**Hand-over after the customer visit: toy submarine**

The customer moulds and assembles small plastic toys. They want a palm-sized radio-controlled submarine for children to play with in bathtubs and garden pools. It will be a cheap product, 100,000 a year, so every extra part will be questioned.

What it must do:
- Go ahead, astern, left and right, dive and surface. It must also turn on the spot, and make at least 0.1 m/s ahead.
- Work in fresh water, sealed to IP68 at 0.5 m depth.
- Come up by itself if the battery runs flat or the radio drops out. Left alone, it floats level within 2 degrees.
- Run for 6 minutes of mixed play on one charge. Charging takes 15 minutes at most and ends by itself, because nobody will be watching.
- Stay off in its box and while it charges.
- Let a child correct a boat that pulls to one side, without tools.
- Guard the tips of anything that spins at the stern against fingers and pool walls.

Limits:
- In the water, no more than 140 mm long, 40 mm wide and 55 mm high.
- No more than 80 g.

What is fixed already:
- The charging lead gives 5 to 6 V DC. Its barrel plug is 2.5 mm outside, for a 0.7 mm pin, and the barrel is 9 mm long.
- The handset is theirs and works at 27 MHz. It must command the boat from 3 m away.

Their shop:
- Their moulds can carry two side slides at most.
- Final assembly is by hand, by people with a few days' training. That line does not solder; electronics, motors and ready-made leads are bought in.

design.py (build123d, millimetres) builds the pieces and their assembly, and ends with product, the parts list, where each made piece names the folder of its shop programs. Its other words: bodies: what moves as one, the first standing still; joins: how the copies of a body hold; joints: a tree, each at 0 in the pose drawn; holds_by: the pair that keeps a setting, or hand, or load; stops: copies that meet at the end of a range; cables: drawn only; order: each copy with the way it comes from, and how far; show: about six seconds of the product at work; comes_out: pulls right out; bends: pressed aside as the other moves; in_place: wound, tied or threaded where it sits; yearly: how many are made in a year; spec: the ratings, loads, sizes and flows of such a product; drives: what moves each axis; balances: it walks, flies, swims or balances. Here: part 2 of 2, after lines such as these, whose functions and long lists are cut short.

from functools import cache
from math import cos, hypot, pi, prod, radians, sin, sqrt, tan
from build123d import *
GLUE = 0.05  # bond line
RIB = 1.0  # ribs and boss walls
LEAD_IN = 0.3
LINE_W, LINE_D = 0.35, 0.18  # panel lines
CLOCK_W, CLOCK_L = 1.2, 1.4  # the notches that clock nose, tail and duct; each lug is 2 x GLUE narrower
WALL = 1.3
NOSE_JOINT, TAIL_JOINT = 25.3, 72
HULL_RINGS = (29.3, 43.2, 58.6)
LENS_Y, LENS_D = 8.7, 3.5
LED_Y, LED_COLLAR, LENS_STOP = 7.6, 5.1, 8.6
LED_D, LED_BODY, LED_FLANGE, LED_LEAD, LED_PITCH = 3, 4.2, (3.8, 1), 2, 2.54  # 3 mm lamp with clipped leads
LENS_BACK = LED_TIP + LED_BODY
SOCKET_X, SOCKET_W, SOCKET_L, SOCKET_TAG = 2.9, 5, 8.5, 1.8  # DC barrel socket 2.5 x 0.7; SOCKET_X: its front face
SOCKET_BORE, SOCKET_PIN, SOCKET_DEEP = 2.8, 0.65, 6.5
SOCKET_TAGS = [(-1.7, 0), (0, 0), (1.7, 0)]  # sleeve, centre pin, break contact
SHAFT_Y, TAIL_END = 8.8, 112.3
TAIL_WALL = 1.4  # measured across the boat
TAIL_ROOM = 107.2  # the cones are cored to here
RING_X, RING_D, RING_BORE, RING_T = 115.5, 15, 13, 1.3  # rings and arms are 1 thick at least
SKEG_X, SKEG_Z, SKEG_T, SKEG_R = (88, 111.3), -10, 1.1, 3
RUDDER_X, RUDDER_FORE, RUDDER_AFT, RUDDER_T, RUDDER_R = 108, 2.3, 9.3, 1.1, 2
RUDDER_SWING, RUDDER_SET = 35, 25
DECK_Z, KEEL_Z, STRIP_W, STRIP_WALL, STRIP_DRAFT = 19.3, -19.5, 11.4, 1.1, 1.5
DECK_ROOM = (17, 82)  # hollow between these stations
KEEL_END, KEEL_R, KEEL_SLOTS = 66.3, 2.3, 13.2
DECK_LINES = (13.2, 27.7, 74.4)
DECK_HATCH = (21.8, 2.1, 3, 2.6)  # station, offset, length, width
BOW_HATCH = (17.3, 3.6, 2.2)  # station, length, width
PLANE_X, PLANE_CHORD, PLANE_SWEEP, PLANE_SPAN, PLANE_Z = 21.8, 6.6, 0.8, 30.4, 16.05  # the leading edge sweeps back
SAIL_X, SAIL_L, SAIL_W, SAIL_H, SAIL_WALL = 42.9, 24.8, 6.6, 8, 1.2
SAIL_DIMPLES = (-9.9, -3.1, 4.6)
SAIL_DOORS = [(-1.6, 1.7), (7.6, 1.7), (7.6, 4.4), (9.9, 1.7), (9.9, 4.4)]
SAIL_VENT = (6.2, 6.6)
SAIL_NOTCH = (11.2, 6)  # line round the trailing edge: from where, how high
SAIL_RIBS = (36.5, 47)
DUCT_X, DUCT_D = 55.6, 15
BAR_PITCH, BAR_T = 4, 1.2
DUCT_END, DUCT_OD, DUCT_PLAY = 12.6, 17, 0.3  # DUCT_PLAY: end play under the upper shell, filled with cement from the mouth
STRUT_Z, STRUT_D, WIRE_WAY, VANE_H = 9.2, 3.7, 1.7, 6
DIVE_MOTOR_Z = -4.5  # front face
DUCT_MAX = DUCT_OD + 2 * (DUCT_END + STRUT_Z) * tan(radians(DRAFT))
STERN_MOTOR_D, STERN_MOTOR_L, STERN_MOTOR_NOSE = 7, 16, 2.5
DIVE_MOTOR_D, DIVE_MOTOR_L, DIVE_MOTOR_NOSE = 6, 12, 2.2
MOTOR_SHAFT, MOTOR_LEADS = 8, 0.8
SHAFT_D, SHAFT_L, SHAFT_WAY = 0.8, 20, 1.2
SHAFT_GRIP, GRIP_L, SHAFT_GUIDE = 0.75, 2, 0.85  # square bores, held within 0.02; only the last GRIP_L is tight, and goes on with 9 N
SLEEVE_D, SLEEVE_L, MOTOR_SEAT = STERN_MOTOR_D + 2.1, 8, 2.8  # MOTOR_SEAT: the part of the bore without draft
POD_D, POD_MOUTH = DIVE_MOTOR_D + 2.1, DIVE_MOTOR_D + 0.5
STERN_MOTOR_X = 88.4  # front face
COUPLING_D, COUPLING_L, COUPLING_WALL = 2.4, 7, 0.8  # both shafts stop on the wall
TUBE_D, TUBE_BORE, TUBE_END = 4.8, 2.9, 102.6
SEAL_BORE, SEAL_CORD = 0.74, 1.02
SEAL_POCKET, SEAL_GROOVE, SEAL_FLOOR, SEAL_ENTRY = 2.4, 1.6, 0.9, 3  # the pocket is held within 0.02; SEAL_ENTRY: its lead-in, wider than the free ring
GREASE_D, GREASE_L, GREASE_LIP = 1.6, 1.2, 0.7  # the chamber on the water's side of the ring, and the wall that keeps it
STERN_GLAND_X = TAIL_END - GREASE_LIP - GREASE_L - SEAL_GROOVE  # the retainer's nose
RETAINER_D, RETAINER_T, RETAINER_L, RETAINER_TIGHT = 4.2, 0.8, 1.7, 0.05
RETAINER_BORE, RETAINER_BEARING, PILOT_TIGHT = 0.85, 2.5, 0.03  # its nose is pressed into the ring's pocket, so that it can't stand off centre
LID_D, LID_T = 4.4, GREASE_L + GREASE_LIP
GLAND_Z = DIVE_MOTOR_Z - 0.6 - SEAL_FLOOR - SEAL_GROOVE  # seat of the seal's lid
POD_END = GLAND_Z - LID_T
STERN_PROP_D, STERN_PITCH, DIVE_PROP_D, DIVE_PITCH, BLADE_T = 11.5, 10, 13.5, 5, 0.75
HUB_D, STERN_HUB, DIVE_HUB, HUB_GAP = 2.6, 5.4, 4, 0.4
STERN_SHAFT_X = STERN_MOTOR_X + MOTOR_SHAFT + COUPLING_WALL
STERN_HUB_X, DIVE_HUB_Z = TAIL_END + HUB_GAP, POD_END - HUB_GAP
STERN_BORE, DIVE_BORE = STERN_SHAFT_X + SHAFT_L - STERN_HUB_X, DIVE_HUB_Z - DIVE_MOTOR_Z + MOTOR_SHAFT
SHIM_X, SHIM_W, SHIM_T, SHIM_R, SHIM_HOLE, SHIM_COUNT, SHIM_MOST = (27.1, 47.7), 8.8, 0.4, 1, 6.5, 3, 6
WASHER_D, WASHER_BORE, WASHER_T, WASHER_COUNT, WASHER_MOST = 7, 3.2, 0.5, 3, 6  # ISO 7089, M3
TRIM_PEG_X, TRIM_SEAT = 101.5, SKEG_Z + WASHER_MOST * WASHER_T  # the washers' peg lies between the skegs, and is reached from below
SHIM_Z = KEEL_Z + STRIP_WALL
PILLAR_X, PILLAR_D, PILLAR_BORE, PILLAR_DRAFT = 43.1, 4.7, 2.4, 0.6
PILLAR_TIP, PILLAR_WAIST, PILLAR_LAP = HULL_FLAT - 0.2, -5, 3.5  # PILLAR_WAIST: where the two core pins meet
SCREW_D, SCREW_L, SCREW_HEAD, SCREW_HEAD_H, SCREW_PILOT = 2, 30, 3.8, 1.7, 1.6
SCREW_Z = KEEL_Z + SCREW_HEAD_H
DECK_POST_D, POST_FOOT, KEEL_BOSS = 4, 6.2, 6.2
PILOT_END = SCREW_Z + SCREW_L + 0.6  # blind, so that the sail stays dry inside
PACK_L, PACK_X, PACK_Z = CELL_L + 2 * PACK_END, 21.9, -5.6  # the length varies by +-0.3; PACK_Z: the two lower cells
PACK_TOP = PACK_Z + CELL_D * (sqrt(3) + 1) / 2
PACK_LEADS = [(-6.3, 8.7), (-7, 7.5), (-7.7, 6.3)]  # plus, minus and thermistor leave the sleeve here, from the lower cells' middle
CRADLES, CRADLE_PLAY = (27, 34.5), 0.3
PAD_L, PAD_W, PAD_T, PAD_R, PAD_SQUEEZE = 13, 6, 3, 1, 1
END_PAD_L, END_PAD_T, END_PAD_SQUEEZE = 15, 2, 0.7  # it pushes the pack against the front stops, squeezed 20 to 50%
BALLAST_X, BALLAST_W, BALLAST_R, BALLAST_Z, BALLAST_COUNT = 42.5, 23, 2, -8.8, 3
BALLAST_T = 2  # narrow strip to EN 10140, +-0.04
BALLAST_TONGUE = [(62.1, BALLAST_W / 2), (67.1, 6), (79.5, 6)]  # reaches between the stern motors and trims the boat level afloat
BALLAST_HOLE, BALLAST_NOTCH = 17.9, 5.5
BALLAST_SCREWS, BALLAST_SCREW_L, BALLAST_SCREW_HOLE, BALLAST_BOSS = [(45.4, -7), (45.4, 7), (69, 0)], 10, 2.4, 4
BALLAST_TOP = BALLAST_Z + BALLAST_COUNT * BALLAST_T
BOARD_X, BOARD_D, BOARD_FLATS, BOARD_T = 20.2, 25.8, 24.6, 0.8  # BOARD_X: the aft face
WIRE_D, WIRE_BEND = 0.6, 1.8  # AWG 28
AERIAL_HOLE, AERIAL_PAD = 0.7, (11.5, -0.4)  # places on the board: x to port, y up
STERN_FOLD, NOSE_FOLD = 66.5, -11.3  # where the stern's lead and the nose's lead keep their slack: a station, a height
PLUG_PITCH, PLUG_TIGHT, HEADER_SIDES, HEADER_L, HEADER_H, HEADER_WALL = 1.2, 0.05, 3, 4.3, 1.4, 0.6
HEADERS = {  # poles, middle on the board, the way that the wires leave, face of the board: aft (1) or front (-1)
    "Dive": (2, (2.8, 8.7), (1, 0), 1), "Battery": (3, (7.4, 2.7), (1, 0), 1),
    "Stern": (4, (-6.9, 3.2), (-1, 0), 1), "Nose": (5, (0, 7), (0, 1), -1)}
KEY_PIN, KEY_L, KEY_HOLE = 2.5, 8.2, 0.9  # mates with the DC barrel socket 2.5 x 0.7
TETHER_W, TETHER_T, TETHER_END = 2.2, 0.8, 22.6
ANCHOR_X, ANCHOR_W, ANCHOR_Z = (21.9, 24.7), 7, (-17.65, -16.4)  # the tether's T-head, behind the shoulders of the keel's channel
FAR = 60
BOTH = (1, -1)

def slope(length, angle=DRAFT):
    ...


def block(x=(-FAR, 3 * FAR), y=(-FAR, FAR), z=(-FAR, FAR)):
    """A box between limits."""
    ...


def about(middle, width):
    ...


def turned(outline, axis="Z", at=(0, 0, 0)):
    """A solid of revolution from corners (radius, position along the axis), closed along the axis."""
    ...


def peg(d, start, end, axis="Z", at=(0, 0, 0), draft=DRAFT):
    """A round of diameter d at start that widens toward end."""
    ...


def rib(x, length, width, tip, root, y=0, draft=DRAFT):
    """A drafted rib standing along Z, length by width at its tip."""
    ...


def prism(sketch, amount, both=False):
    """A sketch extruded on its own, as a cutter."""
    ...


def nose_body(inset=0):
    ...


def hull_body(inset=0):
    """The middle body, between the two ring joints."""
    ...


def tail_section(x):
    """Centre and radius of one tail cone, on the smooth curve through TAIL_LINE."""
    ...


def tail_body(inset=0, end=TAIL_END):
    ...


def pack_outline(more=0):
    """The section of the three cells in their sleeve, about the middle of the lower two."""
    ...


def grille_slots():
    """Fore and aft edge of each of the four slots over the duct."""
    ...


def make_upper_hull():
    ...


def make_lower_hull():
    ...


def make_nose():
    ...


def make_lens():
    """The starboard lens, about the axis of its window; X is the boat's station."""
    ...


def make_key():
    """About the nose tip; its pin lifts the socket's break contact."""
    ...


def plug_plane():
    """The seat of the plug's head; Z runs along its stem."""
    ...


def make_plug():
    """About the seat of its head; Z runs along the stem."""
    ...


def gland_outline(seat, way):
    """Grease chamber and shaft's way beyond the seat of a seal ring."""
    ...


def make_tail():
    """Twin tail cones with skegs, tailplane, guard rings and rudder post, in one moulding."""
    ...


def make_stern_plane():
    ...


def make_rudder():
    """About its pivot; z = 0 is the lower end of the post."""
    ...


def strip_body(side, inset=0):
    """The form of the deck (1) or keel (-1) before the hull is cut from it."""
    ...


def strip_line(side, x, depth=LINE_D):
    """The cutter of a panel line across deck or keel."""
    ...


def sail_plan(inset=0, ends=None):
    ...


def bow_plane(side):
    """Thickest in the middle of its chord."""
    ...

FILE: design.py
def make_deck():
    x, offset, *size = DECK_HATCH
    with BuildSketch() as hatches:
        for places, (length, width) in (([(x, offset), (x, -offset)], size), ([(BOW_HATCH[0], 0)], BOW_HATCH[1:])):
            with Locations(places):
                Rectangle(length, width)
                Rectangle(length - 2 * LINE_W, width - 2 * LINE_W, mode=Mode.SUBTRACT)
    with BuildPart() as deck:
        add(strip_body(1))
        # joint lines, panel lines and the foredeck's hatches
        add([strip_line(1, x, 0.3) for x in (NOSE_JOINT + LINE_W, TAIL_JOINT - LINE_W)], mode=Mode.SUBTRACT)
        add([strip_line(1, x) for x in DECK_LINES], mode=Mode.SUBTRACT)
        add([strip_line(1, x) - block(y=about(0, STRIP_W - 1)) for x in HULL_RINGS[1:]], mode=Mode.SUBTRACT)
        add(prism(hatches.sketch.moved(Pos(0, 0, PLANE_Z - 1)), 6) - strip_body(1, LINE_D), mode=Mode.SUBTRACT)
        add([bow_plane(side) for side in BOTH])
        # hollow from end to end, so that its air escapes by the grid, but for a little that stays ahead of it while the boat lies stern-down
        add(strip_body(1, STRIP_WALL) & block(x=DECK_ROOM), mode=Mode.SUBTRACT)
        for skin in (nose_body(-GLUE), hull_body(), tail_body(-GLUE)):
            add(skin, mode=Mode.SUBTRACT)
        # grid over the duct, whose circle it follows; the deck stays shut under the sail, which is a sealed float
        edge, foot = STRIP_W / 2 - STRIP_WALL - 0.4, prism(sail_plan(0.3), FAR).moved(Pos(SAIL_X, 0, 0))
        opening = peg(DUCT_D, DECK_Z - STRIP_WALL - 0.1, DECK_Z + 1, at=(DUCT_X, 0, 0), draft=0) - foot
        add([block(x=x, y=(side * BAR_T / 2, side * edge)) & opening for x in grille_slots() for side in BOTH], mode=Mode.SUBTRACT)
        # ribs inside the sail and the post for the bottom screw
        inner = prism(sail_plan(SAIL_WALL + GLUE, 2 * SAIL_WALL + GLUE), 1.7).moved(Pos(SAIL_X, 0, DECK_Z - 0.5))
        add([inner & block(x=about(x, RIB)) for x in SAIL_RIBS])
        pillar, r = (PILLAR_X, 0, 0), SCREW_PILOT / 2
        add(turned([(DECK_POST_D / 2 - LEAD_IN, POST_FOOT), (DECK_POST_D / 2, POST_FOOT + 2 * LEAD_IN), (DECK_POST_D / 2 + slope(DECK_Z - POST_FOOT - 1), DECK_Z - 0.5)], at=pillar))
        add(turned([(r + LEAD_IN, POST_FOOT), (r, POST_FOOT + 0.4), (r, PILOT_END)], at=pillar), mode=Mode.SUBTRACT)
        add(peg(DECK_POST_D - 2 * RIB + 0.2, PILOT_END + RIB, DECK_Z, at=pillar), mode=Mode.SUBTRACT)
    return deck.part


def sail_room(more=0):
    """The hollow of the sail, grown by more."""
    high = SAIL_H - SAIL_WALL + more
    with BuildPart() as room:
        for z, inset in ((0, -more), (high, slope(high) - more)):
            with BuildSketch(Plane.XY.offset(z)):
                add(sail_plan(SAIL_WALL + inset, 2 * SAIL_WALL + inset))
        loft(ruled=True)
    return room.part


def make_sail():
    """About the middle of its foot."""
    front = -SAIL_L / 2 - 0.5
    with BuildSketch(Plane.XZ) as marks:  # the bridge window's frame, five small doors, a vent and a line round the trailing edge
        for less, mode in ((0, Mode.ADD), (0.25, Mode.SUBTRACT)):
            Polygon((front - less, 1.2 + less), (front + 2.2 - less, 2.6 + less / 2), (front + 2.2 - less, 4.7 - less / 2), (front - less, 6.1 - less), align=None, mode=mode)
            with Locations(SAIL_DOORS):
                Rectangle(1.5 - 2 * less, 1.9 - 2 * less, mode=mode)
        with Locations(SAIL_VENT):
            Rectangle(0.9, 0.7)
        with Locations(SAIL_NOTCH):
            Rectangle(SAIL_W, LINE_W, align=(Align.MIN, Align.CENTER))
    with BuildPart() as sail:
        extrude(sail_plan(), SAIL_H)
        fillet(sail.edges().group_by(Axis.Z)[-1], 0.5)
        add(prism(marks.sketch, SAIL_W, both=True) - prism(sail_plan(0.15), SAIL_H), mode=Mode.SUBTRACT)
        for x in SAIL_DIMPLES:
            y = SAIL_W / 2 * sqrt(1 - (2 * x / SAIL_L) ** 2) + 0.5
            with Locations((x, y, 2), (x, -y, 2)):
                Sphere(0.75, mode=Mode.SUBTRACT)
        with BuildSketch(Plane.XY.offset(SAIL_H)):  # hatch
            Ellipse(4.5, 1.3)
        extrude(amount=0.15)
        add(sail_room(), mode=Mode.SUBTRACT)
    return sail.part


def make_keel():
    """It ends at the grille's first slot, and is the bay for the trim shims."""
    pillar, hollow = (PILLAR_X, 0, 0), ANCHOR_X[0] - 0.1
    with BuildPart() as keel:
        add(strip_body(-1) & block(x=(0, DUCT_X - KEEL_SLOTS / 2)))
        add([strip_line(-1, NOSE_JOINT + LINE_W, 0.3), strip_line(-1, DECK_LINES[1])], mode=Mode.SUBTRACT)
        add(strip_line(-1, HULL_RINGS[1]) - block(y=about(0, STRIP_W - 1)), mode=Mode.SUBTRACT)
        # hollow, and open aft
        add(strip_body(-1, STRIP_WALL) & block(x=(hollow, TAIL_JOINT)), mode=Mode.SUBTRACT)
        for skin in (nose_body(-GLUE), hull_body()):
            add(skin, mode=Mode.SUBTRACT)
        # the tether's channel, and the screw's boss, which bears on the pillar's tip
        add(nose_body(-TETHER_T - 0.03) & block(x=(0, hollow + 1), y=about(0, TETHER_W + 0.1), z=(-FAR, -5)), mode=Mode.SUBTRACT)
        add(turned([(KEEL_BOSS / 2 - LEAD_IN, PILLAR_TIP), (KEEL_BOSS / 2, PILLAR_TIP - LEAD_IN), (KEEL_BOSS / 2 + 0.04, SHIM_Z)], at=pillar))
        r = SCREW_HEAD / 2 + 0.2
        add(turned([(r + 0.05, KEEL_Z), (r, SCREW_Z), (PILLAR_BORE / 2, SCREW_Z), (PILLAR_BORE / 2, PILLAR_TIP)], at=pillar), mode=Mode.SUBTRACT)
    return keel.part


# ---------------------------------------------------------------- drives

def make_duct():
    """About the dive axis: the tube, and the motor's pod on one hollow strut and two vanes."""
    neck, r = DUCT_D - 2 * slope(DUCT_END + STRUT_Z), (DIVE_MOTOR_D + GLUE) / 2
    top, lid = slope(DUCT_END - STRUT_Z), LID_D / 2 + GLUE
    with BuildPart() as duct:
        add(turned([(DUCT_OD / 2, -DUCT_END), (DUCT_MAX / 2, STRUT_Z), (DUCT_MAX / 2 - top, DUCT_END)]))
        add(turned([(DUCT_D / 2, -DUCT_END), (neck / 2, STRUT_Z), (DUCT_D / 2, DUCT_END)]), mode=Mode.SUBTRACT)
        pod = POD_D / 2 + slope(STRUT_Z - DIVE_MOTOR_Z)
        add(turned([(lid + RIB, POD_END), (lid + RIB + 0.1, DIVE_MOTOR_Z - 2), (POD_D / 2, DIVE_MOTOR_Z - 0.7), (pod, STRUT_Z), (pod - top, DUCT_END)]))
        to_port = Location((0, 0, STRUT_Z), (90, 0, 0))
        add(peg(STRUT_D, r, DUCT_D / 2 + 0.3, draft=0).moved(to_port))
        for turn in (30, 150):
            add(rib((r + DUCT_D / 2 + 0.5) / 2, DUCT_D / 2 + 0.5 - r, RIB, STRUT_Z - VANE_H, STRUT_Z).moved(Rot(0, 0, turn)))
        # the motor's seat, the room for its bearing's nose, the seal's pocket and the wires' way
        seat, nose = DIVE_MOTOR_Z + MOTOR_SEAT, DIVE_MOTOR_NOSE / 2 + 0.2
        pocket, floor = SEAL_POCKET / 2, GLAND_Z + SEAL_GROOVE
        gland = [(lid, POD_END), (lid, GLAND_Z), (SEAL_ENTRY / 2, GLAND_Z), (pocket, GLAND_Z + LEAD_IN), (pocket, floor), (SHAFT_WAY / 2, floor), (SHAFT_WAY / 2, floor + SEAL_FLOOR)]
        add(turned([*gland, (nose, floor + SEAL_FLOOR), (nose, DIVE_MOTOR_Z), (r, DIVE_MOTOR_Z), (r, seat), (POD_MOUTH / 2, DUCT_END)]), mode=Mode.SUBTRACT)
        add(peg(WIRE_WAY, 2, DUCT_OD).moved(to_port), mode=Mode.SUBTRACT)
        # notch for the lower shell's lug, which turns the wires' way to port
        add(block(x=(DUCT_D / 2 - 1, DUCT_OD), y=about(0, CLOCK_W), z=(-FAR, CLOCK_L - DUCT_END)), mode=Mode.SUBTRACT)
    return duct.part


def make_pod_cap():
    """z = 0 is the face that lies on the pod."""
    r = POD_MOUTH / 2 - GLUE
    with BuildPart() as cap:
        add(turned([(r - LEAD_IN, -1), (r, LEAD_IN - 1), (r, 0), (r + RIB, 0), (r + RIB, 0.5), (r + RIB - 0.5, RIB)]))
        add(turned([(r - 1.2, -1), (r - 1.3, -0.1)]), mode=Mode.SUBTRACT)
    return cap.part


def make_stern_carrier():
    """Both motors' sleeves and stern tubes on a web that bears on the tail's sides; x = 0 is the motors' front face."""
    end, r = TUBE_END - STERN_MOTOR_X, (STERN_MOTOR_D + GLUE) / 2
    centre, radius = tail_section(STERN_MOTOR_X - SLEEVE_L + WALL)
    with BuildPart() as carrier:
        with BuildSketch(Plane.YZ.offset(-SLEEVE_L)):
            with Locations((centre, 0), (-centre, 0)):
                Circle(radius - TAIL_WALL - GLUE)
            Rectangle(FAR, SLEEVE_D + 1, mode=Mode.INTERSECT)
        extrude(amount=WALL)
        for side in BOTH:
            shaft, tube, bore, chamber = (0, side * SHAFT_Y, 0), TUBE_D / 2, TUBE_BORE / 2, end - RETAINER_L
            add(turned([(SLEEVE_D / 2 + slope(SLEEVE_L), -SLEEVE_L), (SLEEVE_D / 2, 0.5), (tube + slope(end), 1.6), (tube, end - 0.2), (tube - 0.15, end)], "X", shaft))
            add(turned([(r + LEAD_IN, -SLEEVE_L), (r + slope(SLEEVE_L - MOTOR_SEAT), LEAD_IN - SLEEVE_L), (r, -MOTOR_SEAT), (r, 0),
                        (bore + slope(chamber), 0), (bore, chamber), (bore, end - 0.2), (bore + 0.15, end)], "X", shaft), mode=Mode.SUBTRACT)
    return carrier.part


def make_seal_retainer():
    """Plain bearing of a stern shaft; its nose is pressed into the tail's gland, centres the shaft and backs the ring. z = 0 is the flange's seat."""
    r, nose, end = (TUBE_BORE + RETAINER_TIGHT) / 2, (SEAL_POCKET + PILOT_TIGHT) / 2, STERN_GLAND_X - TUBE_END
    bore, bearing, pilot = RETAINER_BORE / 2, end - RETAINER_BEARING, TAIL_ROOM - TUBE_END
    with BuildPart() as bush:
        add(turned([(r - 0.1, -RETAINER_L), (r, LEAD_IN - RETAINER_L), (r, 0), (RETAINER_D / 2, 0), (RETAINER_D / 2, RETAINER_T),
                    (nose + slope(pilot), RETAINER_T), (nose, pilot), (nose, end - 0.15), (nose - 0.15, end)]))
        add(turned([(bore + 0.3, -RETAINER_L), (bore + 0.08, bearing - 0.3), (bore, bearing), (bore, end)]), mode=Mode.SUBTRACT)
    return bush.part


def make_seal_lid():
    """Cemented into the pod under the dive shaft's O-ring, and holds its grease; z = 0 lies on its seat."""
    with BuildPart() as lid:
        add(turned([(LID_D / 2 - 0.15, 0), (LID_D / 2, 0.15), (LID_D / 2, LID_T)]))
        add(turned(gland_outline(0, 1)), mode=Mode.SUBTRACT)
    return lid.part


def shaft_bore(mouth, end):
    """The cutter of a blind square bore along Z: a round lead-in, a loose guide, and the grip at its floor."""
    way = 1 if end > mouth else -1
    grip = end - way * GRIP_L
    with BuildPart() as bore:
        for z, across in ((mouth, SHAFT_GUIDE), (grip - way * LEAD_IN, SHAFT_GUIDE), (grip, SHAFT_GRIP), (end, SHAFT_GRIP)):
            with BuildSketch(Plane.XY.offset(z)):
                Rectangle(across, across)
        loft(ruled=True)
        add(turned([(SHAFT_GUIDE / 2 + 0.25, mouth), (SHAFT_GUIDE / 2 - 0.05, mouth + way * LEAD_IN)]))
    return bore.part


def make_coupling():
    half = COUPLING_L / 2
    with BuildPart() as sleeve:
        add(turned([(COUPLING_D / 2, -half), (COUPLING_D / 2 + slope(half), 0), (COUPLING_D / 2, half)]))
        add([shaft_bore(side * half, side * COUPLING_WALL / 2) for side in BOTH], mode=Mode.SUBTRACT)
    return sleeve.part


def make_propeller_shaft():
    with BuildPart() as shaft:
        Cylinder(SHAFT_D / 2, SHAFT_L, align=(Align.CENTER, Align.CENTER, Align.MIN))
        chamfer(shaft.edges().filter_by(GeomType.CIRCLE), 0.1)
    return shaft.part


def blade_sheet(d, pitch, below=None):
    """A twisted sheet of constant pitch (negative for a left hand) along +X, BLADE_T thick; with below, all that lies under its middle down to there."""
    half = 0.25 * d
    with BuildPart() as sheet:
        for x in (0.4, 0.17 * d, 0.33 * d, 0.55 * d):
            rise = pitch / (2 * pi * max(x, 0.12 * d + 0.3 * x))
            edge, t = rise * half, BLADE_T / 2 * hypot(1, rise)
            with BuildSketch(Plane.YZ.offset(x)):
                if below is None:
                    Polygon((-half, -edge - t), (half, edge - t), (half, edge + t), (-half, -edge + t), align=None)
                else:
                    Polygon((-half, below), (half, below), (half, edge), (-half, -edge), align=None)
        loft()
    return sheet.part


def propeller(d, pitch, hub, bore):
    """Two blades about z = 0; the shaft enters the hub from -Z, bore deep."""
    r, half = HUB_D / 2, hub / 2
    with BuildSketch() as outline:
        with Locations((0.275 * d, 0)):
            Ellipse(0.225 * d, 0.19 * d)
    blade = blade_sheet(d, pitch) & prism(outline.sketch, hub, both=True)
    with BuildPart() as screw:
        add(turned([(r, -half), (r + slope(half), 0), (r, half - 0.8), (r - 0.6, half)]))
        with PolarLocations(0, 2):
            add(blade)
        add(shaft_bore(-half, bore - half), mode=Mode.SUBTRACT)
    return screw.part


def make_starboard_propeller():
    return propeller(STERN_PROP_D, STERN_PITCH, STERN_HUB, STERN_BORE)


def make_port_propeller():
    return propeller(STERN_PROP_D, -STERN_PITCH, STERN_HUB, STERN_BORE)


def make_dive_propeller():
    return propeller(DIVE_PROP_D, DIVE_PITCH, DIVE_HUB, DIVE_BORE)


# ---------------------------------------------------------------- ballast, pads and board

def make_ballast_plate():
    """About the dive axis: a horseshoe round duct and pillar, held down by three screws."""
    half = [(x - DUCT_X, y) for x, y in ((BALLAST_X, BALLAST_W / 2), *BALLAST_TONGUE)]
    with BuildPart() as plate:
        with BuildSketch() as outline:
            Polygon(*[(x, -y) for x, y in half], *half[::-1], align=None)
            fillet(outline.vertices(), BALLAST_R)
            Circle(BALLAST_HOLE / 2, mode=Mode.SUBTRACT)
            Rectangle(FAR, BALLAST_NOTCH, align=(Align.MAX, Align.CENTER), mode=Mode.SUBTRACT)
            with Locations([(x - DUCT_X, y) for x, y in BALLAST_SCREWS]):
                Circle(BALLAST_SCREW_HOLE / 2, mode=Mode.SUBTRACT)
        extrude(amount=BALLAST_T)
    return plate.part


def make_trim_shim():
    """About the hole that takes the keel's boss."""
    fore, aft = SHIM_X
    with BuildPart() as shim:
        with BuildSketch():
            with Locations(((fore + aft) / 2 - PILLAR_X, 0)):
                RectangleRounded(aft - fore, SHIM_W, SHIM_R)
            Circle(SHIM_HOLE / 2, mode=Mode.SUBTRACT)
        extrude(amount=SHIM_T)
    return shim.part


def foam_pad(length, thickness):
    with BuildPart() as pad:
        with BuildSketch():
            RectangleRounded(length, PAD_W, PAD_R)
        extrude(amount=thickness)
    return pad.part


def make_battery_pad():
    return foam_pad(PAD_L, PAD_T)


def make_end_pad():
    return foam_pad(END_PAD_L, END_PAD_T)


def make_receiver_board():
    with BuildPart() as board:
        with BuildSketch():
            Circle(BOARD_D / 2)
            Rectangle(FAR, BOARD_FLATS, mode=Mode.INTERSECT)
            with Locations(AERIAL_PAD):
                Circle(AERIAL_HOLE / 2, mode=Mode.SUBTRACT)
        extrude(amount=BOARD_T)
    return board.part


# ---------------------------------------------------------------- bought parts

def motor_can(d, length, nose):
    """z = 0 is the front face."""
    with BuildPart() as can:
        add(turned([(d / 2, -length), (d / 2, -0.3), (d / 2 - 0.3, 0), (nose / 2, 0), (nose / 2, 0.5)]))
        add(peg(d - 1, -length, 0.4 - length, draft=0), mode=Mode.SUBTRACT)
        add(peg(SHAFT_D + 0.06, 2 - length, 0.5, draft=0), mode=Mode.SUBTRACT)
        add([peg(WIRE_D, -length, 0.4 - length, at=(side * MOTOR_LEADS / 2, 0, 0), draft=0) for side in BOTH])
    return can.part


def motor_shaft(can_length):
    with BuildPart() as shaft:
        add(turned([(SHAFT_D / 2, 2.1 - can_length), (SHAFT_D / 2, MOTOR_SHAFT - 0.1), (SHAFT_D / 2 - 0.1, MOTOR_SHAFT)]))
    return shaft.part


def make_motor_can():
    return motor_can(STERN_MOTOR_D, STERN_MOTOR_L, STERN_MOTOR_NOSE)


def make_motor_shaft():
    return motor_shaft(STERN_MOTOR_L)


def make_dive_motor_can():
    return motor_can(DIVE_MOTOR_D, DIVE_MOTOR_L, DIVE_MOTOR_NOSE)


def make_dive_motor_shaft():
    return motor_shaft(DIVE_MOTOR_L)


def make_shaft_seal():
    with BuildPart() as ring:
        Torus((SEAL_BORE + SEAL_CORD) / 2, SEAL_CORD / 2)
    return ring.part


def make_trim_washer():
    with BuildPart() as washer:
        Cylinder(WASHER_D / 2, WASHER_T, align=(Align.CENTER, Align.CENTER, Align.MIN))
        Hole(WASHER_BORE / 2)
    return washer.part


def make_gland_grease():
    with BuildPart() as fill:
        Cylinder(GREASE_D / 2, GREASE_L, align=(Align.CENTER, Align.CENTER, Align.MIN))
        Hole(SHAFT_D / 2 + 0.02)
    return fill.part


def make_battery():
    """Three tabbed cells in a sleeve, with a thermistor between them; the origin lies between the lower two, on the front face."""
    with BuildPart() as pack:
        extrude(pack_outline(), PACK_L)
        chamfer(pack.faces().filter_by(Axis.X).edges(), 0.4)
        add([peg(1.3, PACK_L - 4, PACK_L, "X", (0, y, z), 0) for y, z in PACK_LEADS])
    return pack.part


def plug_body(poles, tight=0):
    """The room of a plug in its header: the wires leave toward +X, and a lug on one side keys it."""
    width = (poles - 1) * PLUG_PITCH + HEADER_SIDES - 2 * HEADER_WALL + tight
    return block((1 - HEADER_L / 2, HEADER_L / 2), about(0, width), (0.2, HEADER_H)) + block((0, 1), (0, width / 2 + HEADER_WALL / 2), (0.2, HEADER_H))


def header(poles):
    """It stands on z = 0; the plug is pressed in from above."""
    with BuildPart() as socket:
        Box(HEADER_L, (poles - 1) * PLUG_PITCH + HEADER_SIDES, HEADER_H, align=(Align.CENTER, Align.CENTER, Align.MIN))
        add(plug_body(poles), mode=Mode.SUBTRACT)
    return socket.part


def lead_plug(poles):
    with BuildPart() as plug:
        add(plug_body(poles, PLUG_TIGHT))
        with Locations((0.5, 0, HEADER_H)):
            with GridLocations(0, PLUG_PITCH, 1, poles):
                Box(1.4, 0.6, 0.4, mode=Mode.SUBTRACT)  # windows of the contacts' lances
    return plug.part


def make_dive_header():
    return header(HEADERS["Dive"][0])


def make_dive_plug():
    return lead_plug(HEADERS["Dive"][0])


def make_battery_header():
    return header(HEADERS["Battery"][0])


def make_battery_plug():
    return lead_plug(HEADERS["Battery"][0])


def make_stern_header():
    return header(HEADERS["Stern"][0])


def make_stern_plug():
    return lead_plug(HEADERS["Stern"][0])


def make_nose_header():
    return header(HEADERS["Nose"][0])


def make_nose_plug():
    return lead_plug(HEADERS["Nose"][0])


def make_socket_body():
    """x = 0 is the front face."""
    r = SOCKET_BORE / 2
    with BuildPart() as body:
        add(block(x=(0, SOCKET_L), y=about(0, SOCKET_W), z=about(0, SOCKET_W)))
        add(turned([(r + 0.2, 0), (r, 0.2), (r, SOCKET_DEEP)], "X"), mode=Mode.SUBTRACT)
        add(block(x=(1.5, SOCKET_DEEP), y=about(0, 1.4), z=(-r - 0.7, 0)), mode=Mode.SUBTRACT)
        add(block(x=(1.5, SOCKET_L), y=about(0, 1.4), z=(1, r + 0.5)), mode=Mode.SUBTRACT)  # this slot vents the hull whenever the rubber plug is out
    return body.part


def make_socket_contacts():
    """Centre pin, the sleeve's spring leaf as the key holds it open, and three solder tags."""
    touch = -KEY_PIN / 2
    with BuildPart() as metal:
        add(turned([(SOCKET_PIN / 4, 1.3), (SOCKET_PIN / 2, 1.6), (SOCKET_PIN / 2, SOCKET_DEEP)], "X"))
        with BuildSketch(Plane.XZ):
            with BuildLine():
                Polyline((SOCKET_DEEP, touch - 0.5), (3.4, touch - 0.08), (2.8, touch - 0.08), (2, touch - 0.45))
                offset(amount=0.1, side=Side.BOTH, kind=Kind.INTERSECTION)
            make_face()
            split(bisect_by=Plane.YZ.offset(SOCKET_DEEP), keep=Keep.BOTTOM)
        extrude(amount=0.6, both=True)
        add([block(x=(SOCKET_L, SOCKET_L + SOCKET_TAG), y=about(y, 0.3), z=about(z, 1.2)) for y, z in SOCKET_TAGS])
    return metal.part

def make_lamp():
    """The flange stands on z = 0."""
    flange, high = LED_FLANGE
    with BuildPart() as lamp:
        add(turned([(flange / 2, 0), (flange / 2, high), (LED_D / 2, high), (LED_D / 2, high + LED_BODY - LED_D / 2)]))
        with Locations((0, 0, high + LED_BODY - LED_D / 2)):
            Sphere(LED_D / 2, arc_size1=0, align=(Align.CENTER, Align.CENTER, Align.MIN))
        add([block(x=about(side * LED_PITCH / 2, 0.5), y=about(0, 0.5), z=(-LED_LEAD, 0)) for side in BOTH])
    return lamp.part


def tapping_screw(length):
    r, head = SCREW_D / 2, SCREW_HEAD / 2
    with BuildPart() as screw:
        add(turned([(0.2, -length), (r, 1.6 - length), (r, 0), (head, 0), (head, 0.96), (1.3, 1.66)]))
        with Locations((0, 0, 1.66)):
            for turn in (0, 90):
                Box(2, 0.45, 2, rotation=(0, 0, turn), mode=Mode.SUBTRACT)
    return screw.part


def make_bottom_screw():
    return tapping_screw(SCREW_L)


def make_ballast_screw():
    return tapping_screw(BALLAST_SCREW_L)


# ---------------------------------------------------------------- the product

BOAT = Location((0, 0, -KEEL_Z), (0, 0, 180))  # the bow points to +x
AFT, FORE, UP, DOWN = [-1, 0, 0], [1, 0, 0], [0, 0, 1], [0, 0, -1]


def aft_at(x, y=0, turn=0):
    """The place of a piece whose Z axis points aft."""
    return BOAT * Location((x, y, 0), (0, 90, 0)) * Rot(0, 0, turn)


def down_at(z, turn=0):
    """The place of a piece on the dive axis whose Z axis points down."""
    return BOAT * Location((DUCT_X, 0, z), (180, 0, turn))


def point(x, y, z):
    return [-x, -y, z - KEEL_Z]


def header_plane(name):
    """Where a header stands on the board; its wires leave along X."""
    _, (x, y), (to_port, up), face = HEADERS[name]
    return Plane((BOARD_X if face > 0 else BOARD_X - BOARD_T, -x, y), x_dir=(0, -to_port, up), z_dir=(face, 0, 0))


def from_plug(name, pole):
    """Where a wire leaves its plug, and the corner at which it turns away from the board."""
    across = (pole - (HEADERS[name][0] - 1) / 2) * PLUG_PITCH
    return [header_plane(name).from_local_coords((HEADER_L / 2 + out, across, HEADER_H / 2 + 0.1)) for out in (0, WIRE_BEND + 0.1)]


def wire(colour, *corners):
    """A wire along places (x, y, z) of the boat, with each corner rounded."""
    corners = [Vector(corner) for corner in corners]
    ways = [(end - start).normalized() for start, end in zip(corners, corners[1:])]
    places = [(corners[0], ways[0])]
    for corner, before, after in zip(corners[1:], ways, ways[1:]):
        reach = WIRE_BEND * tan(radians(before.get_angle(after)) / 2)
        places += [(corner - before * reach, before), (corner + after * reach, after)]
    places.append((corners[-1], ways[-1]))
    return {"d": WIRE_D, "finish": f"{colour} plastic", "through": [["hull", point(*at), [-to.X, -to.Y, to.Z]] for at, to in places]}


def wiring():
    wires, turn = [], 2 * WIRE_BEND + 0.2
    # the stern's lead runs along the starboard side; its fold lets the tail wait 10 behind the hull while the upper shell goes on
    for pole, colour in enumerate(("red", "blue", "white", "black")):
        plug, out = from_plug("Stern", pole)
        y, z = SHAFT_Y if pole < 2 else -SHAFT_Y, (pole % 2 - 0.5) * MOTOR_LEADS
        fold = [(STERN_FOLD + turn, 0, out.Z), (STERN_FOLD + turn, y, z)] if y > 0 else [(STERN_FOLD, y, z)]
        wires.append(wire(colour, plug, out, (STERN_FOLD, out.Y, out.Z), (STERN_FOLD, 0, out.Z), *fold, (STERN_MOTOR_X - STERN_MOTOR_L, y, z)))
    # the dive motor's lead leaves by the hollow strut, to port, and sags on its way forward
    for pole, colour in enumerate(("red", "blue")):
        plug, out = from_plug("Dive", pole)
        x = DUCT_X + (0.5 - pole) * MOTOR_LEADS
        y = DUCT_X - x - DUCT_MAX / 2 - WIRE_BEND - 0.4
        wires.append(wire(colour, plug, out, (CRADLES[1], out.Y, out.Z), (PILLAR_X + 4, y, out.Z - 5), (x - turn, y, STRUT_Z), (x, y, STRUT_Z), (x, 0, STRUT_Z),
                          (x, 0, DIVE_MOTOR_Z + DIVE_MOTOR_L - 0.2)))
    # the pack's lead leaves it aft and turns back, so that the board is plugged in above the open hull
    for pole, (colour, (y, z)) in enumerate(zip(("red", "black", "white"), PACK_LEADS)):
        plug, out = from_plug("Battery", pole)
        x = PACK_X + PACK_L + turn / 2
        wires.append(wire(colour, plug, out, (x, out.Y, out.Z), (x, y, PACK_Z + z), (PACK_X + PACK_L, y, PACK_Z + z)))
    # the nose's lead is 38 to 40 long, so that the nose lies on the hull while it is plugged in and the receiver is tuned
    tag_x, lamp_x, lead_z = SOCKET_X + SOCKET_L + SOCKET_TAG - 0.6, LENS_BACK + LED_FLANGE[1] + LED_LEAD - 0.4, LED_PITCH / 2 + 0.25
    ends = [(lamp_x, -LED_Y, -lead_z), *[(tag_x, y, z - 0.6) for y, z in SOCKET_TAGS], (lamp_x, LED_Y, -lead_z)]
    for pole, (colour, (x, y, z)) in enumerate(zip(("blue", "black", "red", "white", "blue"), ends)):
        plug, out = from_plug("Nose", pole)
        low = NOSE_FOLD + abs(y) / 7
        wires.append(wire(colour, plug, out, (out.X - turn, out.Y, out.Z), (tag_x + turn, out.Y, low), (x, y, low), (x, y, z)))
    for k, side in enumerate(BOTH):  # the lamps' cathodes go to the break contact
        x, (y, z) = tag_x + 0.8 * (k - 1), SOCKET_TAGS[-1]
        wires.append(wire("white", (lamp_x, side * LED_Y, lead_z), (lamp_x, side * LED_Y, turn), (x, y, turn), (x, y, z + 0.6)))
    # the aerial is soldered to the board; it runs aft along the port side, across under the stern's lead and forward again
    (y, z), x = AERIAL_PAD, STERN_FOLD - 0.5
    wires.append(wire("yellow", (BOARD_X, -y, z), (x - 10, -y, z), (x, -y, z - 1), (x, y, z - 1), (x - 10, y, z), (CRADLES[0], y, z)))
    return wires


def made(name, material="ABS", finish="#487a8c plastic", **more):
    return {name: {"folder": name.lower().replace(" ", "_"), "material": material, "finish": finish, **more}}


def connector(name):
    poles = HEADERS[name][0]
    return {f"{name} {part}": {"bought": f"JST ACH {kind}, {poles} poles, 2 A", "material": material, "finish": "#e8e2cf plastic", "grams": 0.01 * poles}
            for part, kind, material in (("header", "header", "LCP"), ("plug", "plug with crimp contacts", "PBT"))}


def put(copies, way, travel):
    return {"put": copies.split(", "), "from": way, "travel": travel}


def shaft_line(name, k):
    """A stern motor with its coupling and shaft, built aside."""
    return {"group": name, "steps": [{"put": [f"Motor can-{k}", f"Motor shaft-{k}"]}, put(f"Coupling-{k}", AFT, 10), put(f"Propeller shaft-{k}", AFT, 10)]}


if __name__ == "__main__":
    can, rotor, seal, retainer, grease = make_motor_can(), make_motor_shaft(), make_shaft_seal(), make_seal_retainer(), make_gland_grease()
    coupling, shaft, lens, lamp = make_coupling(), make_propeller_shaft(), make_lens(), make_lamp()
    ballast, ballast_screw, shim, washer = make_ballast_plate(), make_ballast_screw(), make_trim_shim(), make_trim_washer()
    shafts = (-SHAFT_Y, SHAFT_Y)  # port, starboard
    glands = [*[aft_at(STERN_GLAND_X + SEAL_GROOVE, y) for y in shafts], down_at(GLAND_Z)]  # between ring and grease
    assembly = Compound(children=[
        BOAT * make_lower_hull(),  # Lower hull-1
        BOAT * make_upper_hull(),  # Upper hull-1
        BOAT * make_nose(),  # Nose-1
        BOAT * make_tail(),  # Tail with guard rings-1
        BOAT * make_stern_plane(),  # Stern plane-1
        BOAT * make_deck(),  # Deck-1
        BOAT * Pos(SAIL_X, 0, DECK_Z) * make_sail(),  # Sail-1
        BOAT * make_keel(),  # Keel-1
        *[BOAT * Pos(PILLAR_X, 0, SHIM_Z + k * SHIM_T) * shim for k in range(SHIM_COUNT)],  # Trim shim
        *[BOAT * Pos(TRIM_PEG_X, 0, TRIM_SEAT - (k + 1) * WASHER_T) * washer for k in range(WASHER_COUNT)],  # Trim washer
        BOAT * Location((PILLAR_X, 0, SCREW_Z), (180, 0, 0)) * make_bottom_screw(),  # Bottom screw-1
        BOAT * Location((RUDDER_X, 0, SKEG_Z), (0, 0, RUDDER_SET)) * make_rudder(),  # Rudder-1
        BOAT * make_key(),  # Key-1
        BOAT * plug_plane().location * make_plug(),  # Plug-1
        *[BOAT * Rot(turn, 0, 0) * Pos(0, LENS_Y, 0) * lens for turn in (180, 0)],  # Lens
        *[BOAT * Location((LENS_BACK + LED_FLANGE[1], y, 0), (0, -90, 0)) * lamp for y in (-LED_Y, LED_Y)],  # Lamp
        BOAT * Pos(SOCKET_X, 0, 0) * make_socket_body(),  # Socket body-1
        BOAT * Pos(SOCKET_X, 0, 0) * make_socket_contacts(),  # Socket contacts-1
        BOAT * Plane((BOARD_X, 0, 0), x_dir=(0, -1, 0), z_dir=(-1, 0, 0)).location * make_receiver_board(),  # Receiver board-1
        BOAT * header_plane("Dive").location * make_dive_header(),  # Dive header-1
        BOAT * header_plane("Dive").location * make_dive_plug(),  # Dive plug-1
        BOAT * header_plane("Battery").location * make_battery_header(),  # Battery header-1
        BOAT * header_plane("Battery").location * make_battery_plug(),  # Battery plug-1
        BOAT * header_plane("Stern").location * make_stern_header(),  # Stern header-1
        BOAT * header_plane("Stern").location * make_stern_plug(),  # Stern plug-1
        BOAT * header_plane("Nose").location * make_nose_header(),  # Nose header-1
        BOAT * header_plane("Nose").location * make_nose_plug(),  # Nose plug-1
        BOAT * Pos(PACK_X, 0, PACK_Z) * make_battery(),  # Battery-1
        BOAT * Pos(PACK_X + PACK_L / 2, 0, PACK_TOP) * make_battery_pad(),  # Battery pad-1
        BOAT * Plane((PACK_X + PACK_L, 0, PACK_Z), x_dir=(0, 1, 0), z_dir=(1, 0, 0)).location * make_end_pad(),  # End pad-1
        *[BOAT * Pos(DUCT_X, 0, BALLAST_Z + k * BALLAST_T) * ballast for k in range(BALLAST_COUNT)],  # Ballast plate
        *[BOAT * Pos(x, y, BALLAST_TOP) * ballast_screw for x, y in BALLAST_SCREWS],  # Ballast screw
        BOAT * Pos(DUCT_X, 0, 0) * make_duct(),  # Duct-1
        BOAT * Pos(DUCT_X, 0, DUCT_END) * make_pod_cap(),  # Pod cap-1
        BOAT * Pos(STERN_MOTOR_X, 0, 0) * make_stern_carrier(),  # Stern carrier-1
        *[aft_at(STERN_MOTOR_X, y) * can for y in shafts],  # Motor can
        *[aft_at(STERN_MOTOR_X, y) * rotor for y in shafts],  # Motor shaft
        down_at(DIVE_MOTOR_Z) * make_dive_motor_can(),  # Dive motor can-1
        down_at(DIVE_MOTOR_Z) * make_dive_motor_shaft(),  # Dive motor shaft-1
        *[place * Pos(0, 0, -SEAL_GROOVE / 2) * seal for place in glands],  # Shaft seal
        *[place * grease for place in glands],  # Gland grease
        *[aft_at(TUBE_END, y) * retainer for y in shafts],  # Seal retainer
        down_at(GLAND_Z) * make_seal_lid(),  # Seal lid-1
        *[aft_at(STERN_SHAFT_X - COUPLING_WALL / 2, y) * coupling for y in shafts],  # Coupling
        *[aft_at(STERN_SHAFT_X, y) * shaft for y in shafts],  # Propeller shaft
        aft_at(STERN_HUB_X + STERN_HUB / 2, -SHAFT_Y, 90) * make_port_propeller(),  # Port propeller-1
        aft_at(STERN_HUB_X + STERN_HUB / 2, SHAFT_Y, 90) * make_starboard_propeller(),  # Starboard propeller-1
        down_at(DIVE_HUB_Z - DIVE_HUB / 2) * make_dive_propeller(),  # Dive propeller-1
    ])

STERN_MOTOR = "coreless motor 7 x 16, shaft 0.8 x 8, 3.7 V 0.2 A, 15500 rpm, 10 ohm winding, leads soldered on"
DIVE_MOTOR = "coreless motor 6 x 12, shaft 0.8 x 8, 3.7 V 0.35 A, 30000 rpm, 6 ohm winding, leads soldered on"
SOCKET = "DC barrel socket 2.5 x 0.7 with break contact, 12 V 2 A, leads soldered on"
# Socket, lamps and nose plug are ordered as one lead set, because the lamps' cathodes are soldered to the socket's break contact.
HIDDEN = "#d8d8d0 plastic"

product = {
    "name": "Mini radio-controlled submarine",
    "yearly": 100000,
    "pieces": {
        **made("Lower hull"), **made("Upper hull"), **made("Nose", finish="#6e6a66 paint"), **made("Tail with guard rings"), **made("Stern plane"),
        **made("Deck"), **made("Sail"), **made("Keel"), **made("Rudder"), **made("Key", "PP"),
        **made("Plug", "rubber EPDM", "black rubber", flexible=True), **made("Lens", "SAN", "clear"),
        **made("Duct"), **made("Pod cap"), **made("Seal lid"), **made("Stern carrier", finish=HIDDEN),
        **made("Seal retainer", "acetal (POM)", HIDDEN), **made("Coupling", "acetal (POM)", HIDDEN),
        **made("Propeller shaft", "stainless steel 301", "stainless steel"),
        **made("Port propeller", "PP"), **made("Starboard propeller", "PP"), **made("Dive propeller", "PP"),
        **made("Ballast plate", "steel DC01", "zinc steel"), **made("Trim shim", "stainless steel 304", "stainless steel"),
        **made("Battery pad", "foam", "dark grey foam"), **made("End pad", "foam", "dark grey foam"), **made("Receiver board", "FR4", "green plastic"),
        **connector("Dive"), **connector("Battery"), **connector("Stern"), **connector("Nose"),
        "Motor can": {"bought": STERN_MOTOR, "material": "steel, nickel plated", "finish": "nickel", "grams": 2.6},
        "Motor shaft": {"bought": STERN_MOTOR, "material": "stainless steel", "finish": "steel", "grams": 0.09},
        "Dive motor can": {"bought": DIVE_MOTOR, "material": "steel, nickel plated", "finish": "nickel", "grams": 1.3},
        "Dive motor shaft": {"bought": DIVE_MOTOR, "material": "stainless steel", "finish": "steel", "grams": 0.07},
        "Trim washer": {"bought": "ISO7089 M3", "material": "stainless steel", "finish": "stainless steel"},
        "Shaft seal": {"bought": f"ORING {SEAL_BORE}x{SEAL_CORD}", "material": "rubber NBR, 50 Shore A", "finish": "black rubber"},
        "Gland grease": {"bought": "silicone grease, NLGI 2", "material": "silicone", "finish": "#eeeeea plastic", "grams": 0.002},
        "Battery": {"bought": "NiMH battery pack 3.6 V 120 mAh, three 1/3 AAA cells, with leads and an NTC thermistor 100k B3950", "material": "steel", "finish": "#2f8f4a plastic", "grams": 12},
        "Socket body": {"bought": SOCKET, "material": "PBT", "finish": "black plastic", "grams": 0.25},
        "Socket contacts": {"bought": SOCKET, "material": "phosphor bronze", "finish": "nickel", "grams": 0.04},
        "Lamp": {"bought": "blue LED, 3 mm, 3 V 20 mA, leads soldered on", "material": "epoxy", "finish": "clear", "grams": 0.1},
        "Bottom screw": {"bought": "TAPPING 2x30", "material": "stainless steel", "finish": "stainless steel"},
        "Ballast screw": {"bought": "TAPPING 2x10", "material": "steel", "finish": "zinc steel"},
    },
    "bodies": {
        "hull": ["Lower hull-1"],
        "port shaft": ["Motor shaft-1", "Coupling-1", "Propeller shaft-1", "Port propeller-1"],
        "starboard shaft": ["Motor shaft-2", "Coupling-2", "Propeller shaft-2", "Starboard propeller-1"],
        "dive shaft": ["Dive motor shaft-1", "Dive propeller-1"],
        "rudder": ["Rudder-1"],
        "key": ["Key-1"],
    },
    # Glue is solvent cement on the ABS pieces, a weaker sealant on nose, shims and washers, so that they can be prised off, epoxy on motors,
    # socket and lamps, and the pads' own adhesive.
    "joins": [
        *[[a, b, "glue"] for a, b in [
            ("Upper hull-1", "Lower hull-1"), *[(end, shell) for end in ("Nose-1", "Tail with guard rings-1", "Duct-1") for shell in ("Lower hull-1", "Upper hull-1")],
            ("Stern plane-1", "Tail with guard rings-1"), ("Stern carrier-1", "Tail with guard rings-1"), ("Sail-1", "Deck-1"),
            ("Dive motor can-1", "Duct-1"), ("Pod cap-1", "Duct-1"), ("Seal lid-1", "Duct-1"),
            ("Socket body-1", "Nose-1"), *[(f"Lens-{k}", other) for k in (1, 2) for other in ("Nose-1", f"Lamp-{k}")],
            ("Battery pad-1", "Battery-1"), ("End pad-1", "Battery-1"),
            ("Trim shim-1", "Keel-1"), *[(f"Trim shim-{k + 1}", f"Trim shim-{k}") for k in range(1, SHIM_COUNT)],
            ("Trim washer-1", "Tail with guard rings-1"), *[(f"Trim washer-{k + 1}", f"Trim washer-{k}") for k in range(1, WASHER_COUNT)]]],
        *[[f"{name} header-1", other, join] for name in HEADERS for other, join in (("Receiver board-1", "solder"), (f"{name} plug-1", "press"))],
        *[[f"{part}-{k}", "Stern carrier-1", join] for part, join in (("Motor can", "glue"), ("Seal retainer", "press")) for k in (1, 2)],
        *[[f"Seal retainer-{k}", "Tail with guard rings-1", "press"] for k in (1, 2)],
        *[[f"Coupling-{k}", f"{part}-{k}", "press"] for part in ("Motor shaft", "Propeller shaft") for k in (1, 2)],
        ["Port propeller-1", "Propeller shaft-1", "press"], ["Starboard propeller-1", "Propeller shaft-2", "press"], ["Dive propeller-1", "Dive motor shaft-1", "press"],
    ],
    "joints": [
        {"name": "port propeller", "type": "hinge", "on": "hull", "moves": "port shaft", "at": point(RING_X, -SHAFT_Y, 0), "axis": FORE},
        {"name": "starboard propeller", "type": "hinge", "on": "hull", "moves": "starboard shaft", "at": point(RING_X, SHAFT_Y, 0), "axis": FORE},
        {"name": "dive propeller", "type": "hinge", "on": "hull", "moves": "dive shaft", "at": point(DUCT_X, 0, GLAND_Z), "axis": UP},
        {"name": "rudder", "type": "hinge", "on": "hull", "moves": "rudder", "at": point(RUDDER_X, 0, SKEG_Z), "axis": UP,
         "range": [-RUDDER_SWING - RUDDER_SET, RUDDER_SWING - RUDDER_SET], "holds_by": ["Rudder-1", "Tail with guard rings-1"]},
        {"name": "key", "type": "turn-slide", "on": "hull", "moves": "key", "at": point(0, 0, 0), "axis": FORE,
         "range": {"slide": [0, KEY_L + 3]}, "comes_out": True, "holds_by": ["Socket contacts-1", "Key-1"]},
    ],
    "stops": [*[{"joint": "rudder", "at": side * RUDDER_SWING - RUDDER_SET, "between": ["Rudder-1", "Tail with guard rings-1"]} for side in BOTH]],
    "bends": [["Plug-1", "Key-1"]],  # the key brushes the hanging plug aside
    "drives": [*[{"joint": f"{name} propeller", "by": [f"Motor can-{k}", f"Motor shaft-{k}"], "rated": 0.0003, "peak": 0.00063, "speed": 6 * 9700, "brake": False}
                 for k, name in ((1, "port"), (2, "starboard"))],
               {"joint": "dive propeller", "by": ["Dive motor can-1", "Dive motor shaft-1"], "rated": 0.00028, "peak": 0.00051, "speed": 6 * 13000, "brake": False}],
    "balances": True,  # it floats upright: its weight acts 2.6 under the centre of buoyancy, and at the same station once sail and deck are dry
    # VBAT: the pack, 3.6 V, 0.57 A with all motors running and 1.3 A stalled, by the battery's lead to BT1 and the resettable fuse F1.
    # Its minus passes the socket's break contact (the nose's lead, J2), so that the key or a charging plug cuts off everything.
    # VRF: 2.8 V, 1 mA, from the regulator U2, for the 27 MHz receiver Q1. Aerial: J5. Amplifier Q2, slicer Q3, decoder U1.
    # Port motor: bridge Q7 to Q10; starboard motor: Q11 to Q14; both by the stern's lead, J3. Dive motor: Q15 to Q18, J4. A bridge bears 1.5 A;
    # a motor takes 0.6 A at most. U1 reads each bridge's current on a shunt, and switches off a motor that has been stalled for half a second.
    # It also stops all motors half a second after the last valid command.
    # Lamps: 6 mA each through R1 and R2, by the nose's lead.
    # CHARGE: 5 to 6 V at the socket. Q4 and the mirror Q5, Q6 hold the current at 0.26 A (0.29 when hot), whatever the supply and the pack's state;
    # the board loses 0.3 W at 5 V and 0.6 W at 6 V. U3 and U4 live on CHARGE alone, so that they never drain the pack.
    # Q4 conducts only while the comparator U4 enables it, and two things end that, each on its own:
    # the timer U3, 12 minutes after the charging plug goes in, and the pack's thermistor (BT1), at 42 C. An open or shorted thermistor is off too.
    # One charge gives 50 mAh, 7 minutes of running. The open socket vents the hull meanwhile.
    # U1 needs a program that matches the transmitter; neither is part of this design
    "cables": wiring(),
    "order": [
        {"put": ["Lower hull-1"]},
        *[put(f"Ballast plate-{k + 1}", UP, 20) for k in range(BALLAST_COUNT)], put("Ballast screw-1, Ballast screw-2, Ballast screw-3", UP, 14),
        # Each propeller is pressed on with its motor backed up: through the open pod, or through the tail's mouth.
        {"group": "dive unit", "steps": [
            {"put": ["Duct-1"]}, put("Dive motor can-1, Dive motor shaft-1", UP, 28), put("Shaft seal-3", DOWN, 10), put("Seal lid-1", DOWN, 10),
            {"put": ["Gland grease-3"], "in_place": "poured"}, put("Dive propeller-1", DOWN, 8), put("Pod cap-1", UP, 5)]},
        put("@dive unit", UP, 20),
        {"group": "pack", "steps": [{"put": ["Battery-1"]}, put("End pad-1", AFT, 5), put("Battery pad-1", UP, 5)]}, put("@pack", UP, 28),
        {"group": "stern", "steps": [
            {"put": ["Tail with guard rings-1"]}, {"put": ["Gland grease-1", "Gland grease-2"], "in_place": "poured"},
            {"group": "stern drives", "steps": [
                {"put": ["Stern carrier-1"]},
                shaft_line("port line", 1), put("@port line", FORE, 40), shaft_line("starboard line", 2), put("@starboard line", FORE, 40),
                put("Seal retainer-1, Seal retainer-2", AFT, 18), put("Shaft seal-1, Shaft seal-2", AFT, 10)]},
            put("@stern drives", FORE, 50), put("Port propeller-1, Starboard propeller-1", AFT, 15), put("Stern plane-1", AFT, 10)]},
        # The three leads are plugged in above the open hull, and all drives are run once. The stern waits behind the hull, its lead laid in.
        {"group": "electronics", "steps": [
            {"put": ["Receiver board-1"]}, put("Nose header-1", FORE, 5), put("Dive header-1, Battery header-1, Stern header-1", AFT, 5),
            put("Dive plug-1, Battery plug-1, Stern plug-1", AFT, 5)]},
        put("@electronics", UP, 28), put("Upper hull-1", UP, 35), put("@stern", AFT, 10),
        {"group": "bow", "steps": [
            {"put": ["Nose-1"]}, put("Lens-1, Lens-2", AFT, 25), put("Lamp-1, Lamp-2", AFT, 20), put("Socket body-1, Socket contacts-1", AFT, 25)]},
        put("Nose plug-1", FORE, 5), put("@bow", FORE, 12),
        # Leak test: 0.1 bar of air through the socket, under water, with the drives running. Every seam is still in the open, and is touched up from outside.
        # A second test follows with the boat's own plug in, in a jar of water at 0.1 bar of vacuum: no bubble may leave the mouth.
        {"group": "casing", "steps": [{"put": ["Deck-1"]}, put("Sail-1", UP, 8)]},
        put("@casing", UP, 20),
        # Trimming: before the keel goes on, the boat hangs under water, with a sinker, from two scales at the stations of shims and washers.
        # Each scale gives the number for its station. The washers can still be changed on the finished boat.
        {"group": "underside", "steps": [{"put": ["Keel-1"]}, put("Plug-1", UP, 8), *[put(f"Trim shim-{k + 1}", UP, 8) for k in range(SHIM_COUNT)]]},
        put("@underside", DOWN, 10), put("Bottom screw-1", DOWN, 30), *[put(f"Trim washer-{k + 1}", DOWN, 6) for k in range(WASHER_COUNT)],
        put("Rudder-1", DOWN, 10), put("Key-1", FORE, 14),
    ],
    "show": [
        {"move": {"key.slide": KEY_L + 3}, "seconds": 0.8},
        {"light": True, "seconds": 0.4},
        {"move": {"rudder": -RUDDER_SWING - RUDDER_SET}, "seconds": 0.6},
        {"move": {"rudder": -RUDDER_SET}, "seconds": 0.4},
        {"move": {"port propeller": 1080, "starboard propeller": -1080}, "seconds": 1.4, "steady": True},
        {"move": {"port propeller": 2160, "starboard propeller": -2160, "dive propeller": 1080}, "seconds": 1.4, "steady": True},
        {"move": {"port propeller": 2880, "starboard propeller": -1440, "dive propeller": 360}, "seconds": 1, "steady": True},
    ],
    "spec": {
        "grams": 71.5,
        "volts": 3.6, "watts": 2.1, "run_hours": 0.1,
        "ip": 68,  # to 0.5 m, and only with the plug in the socket
    },
}
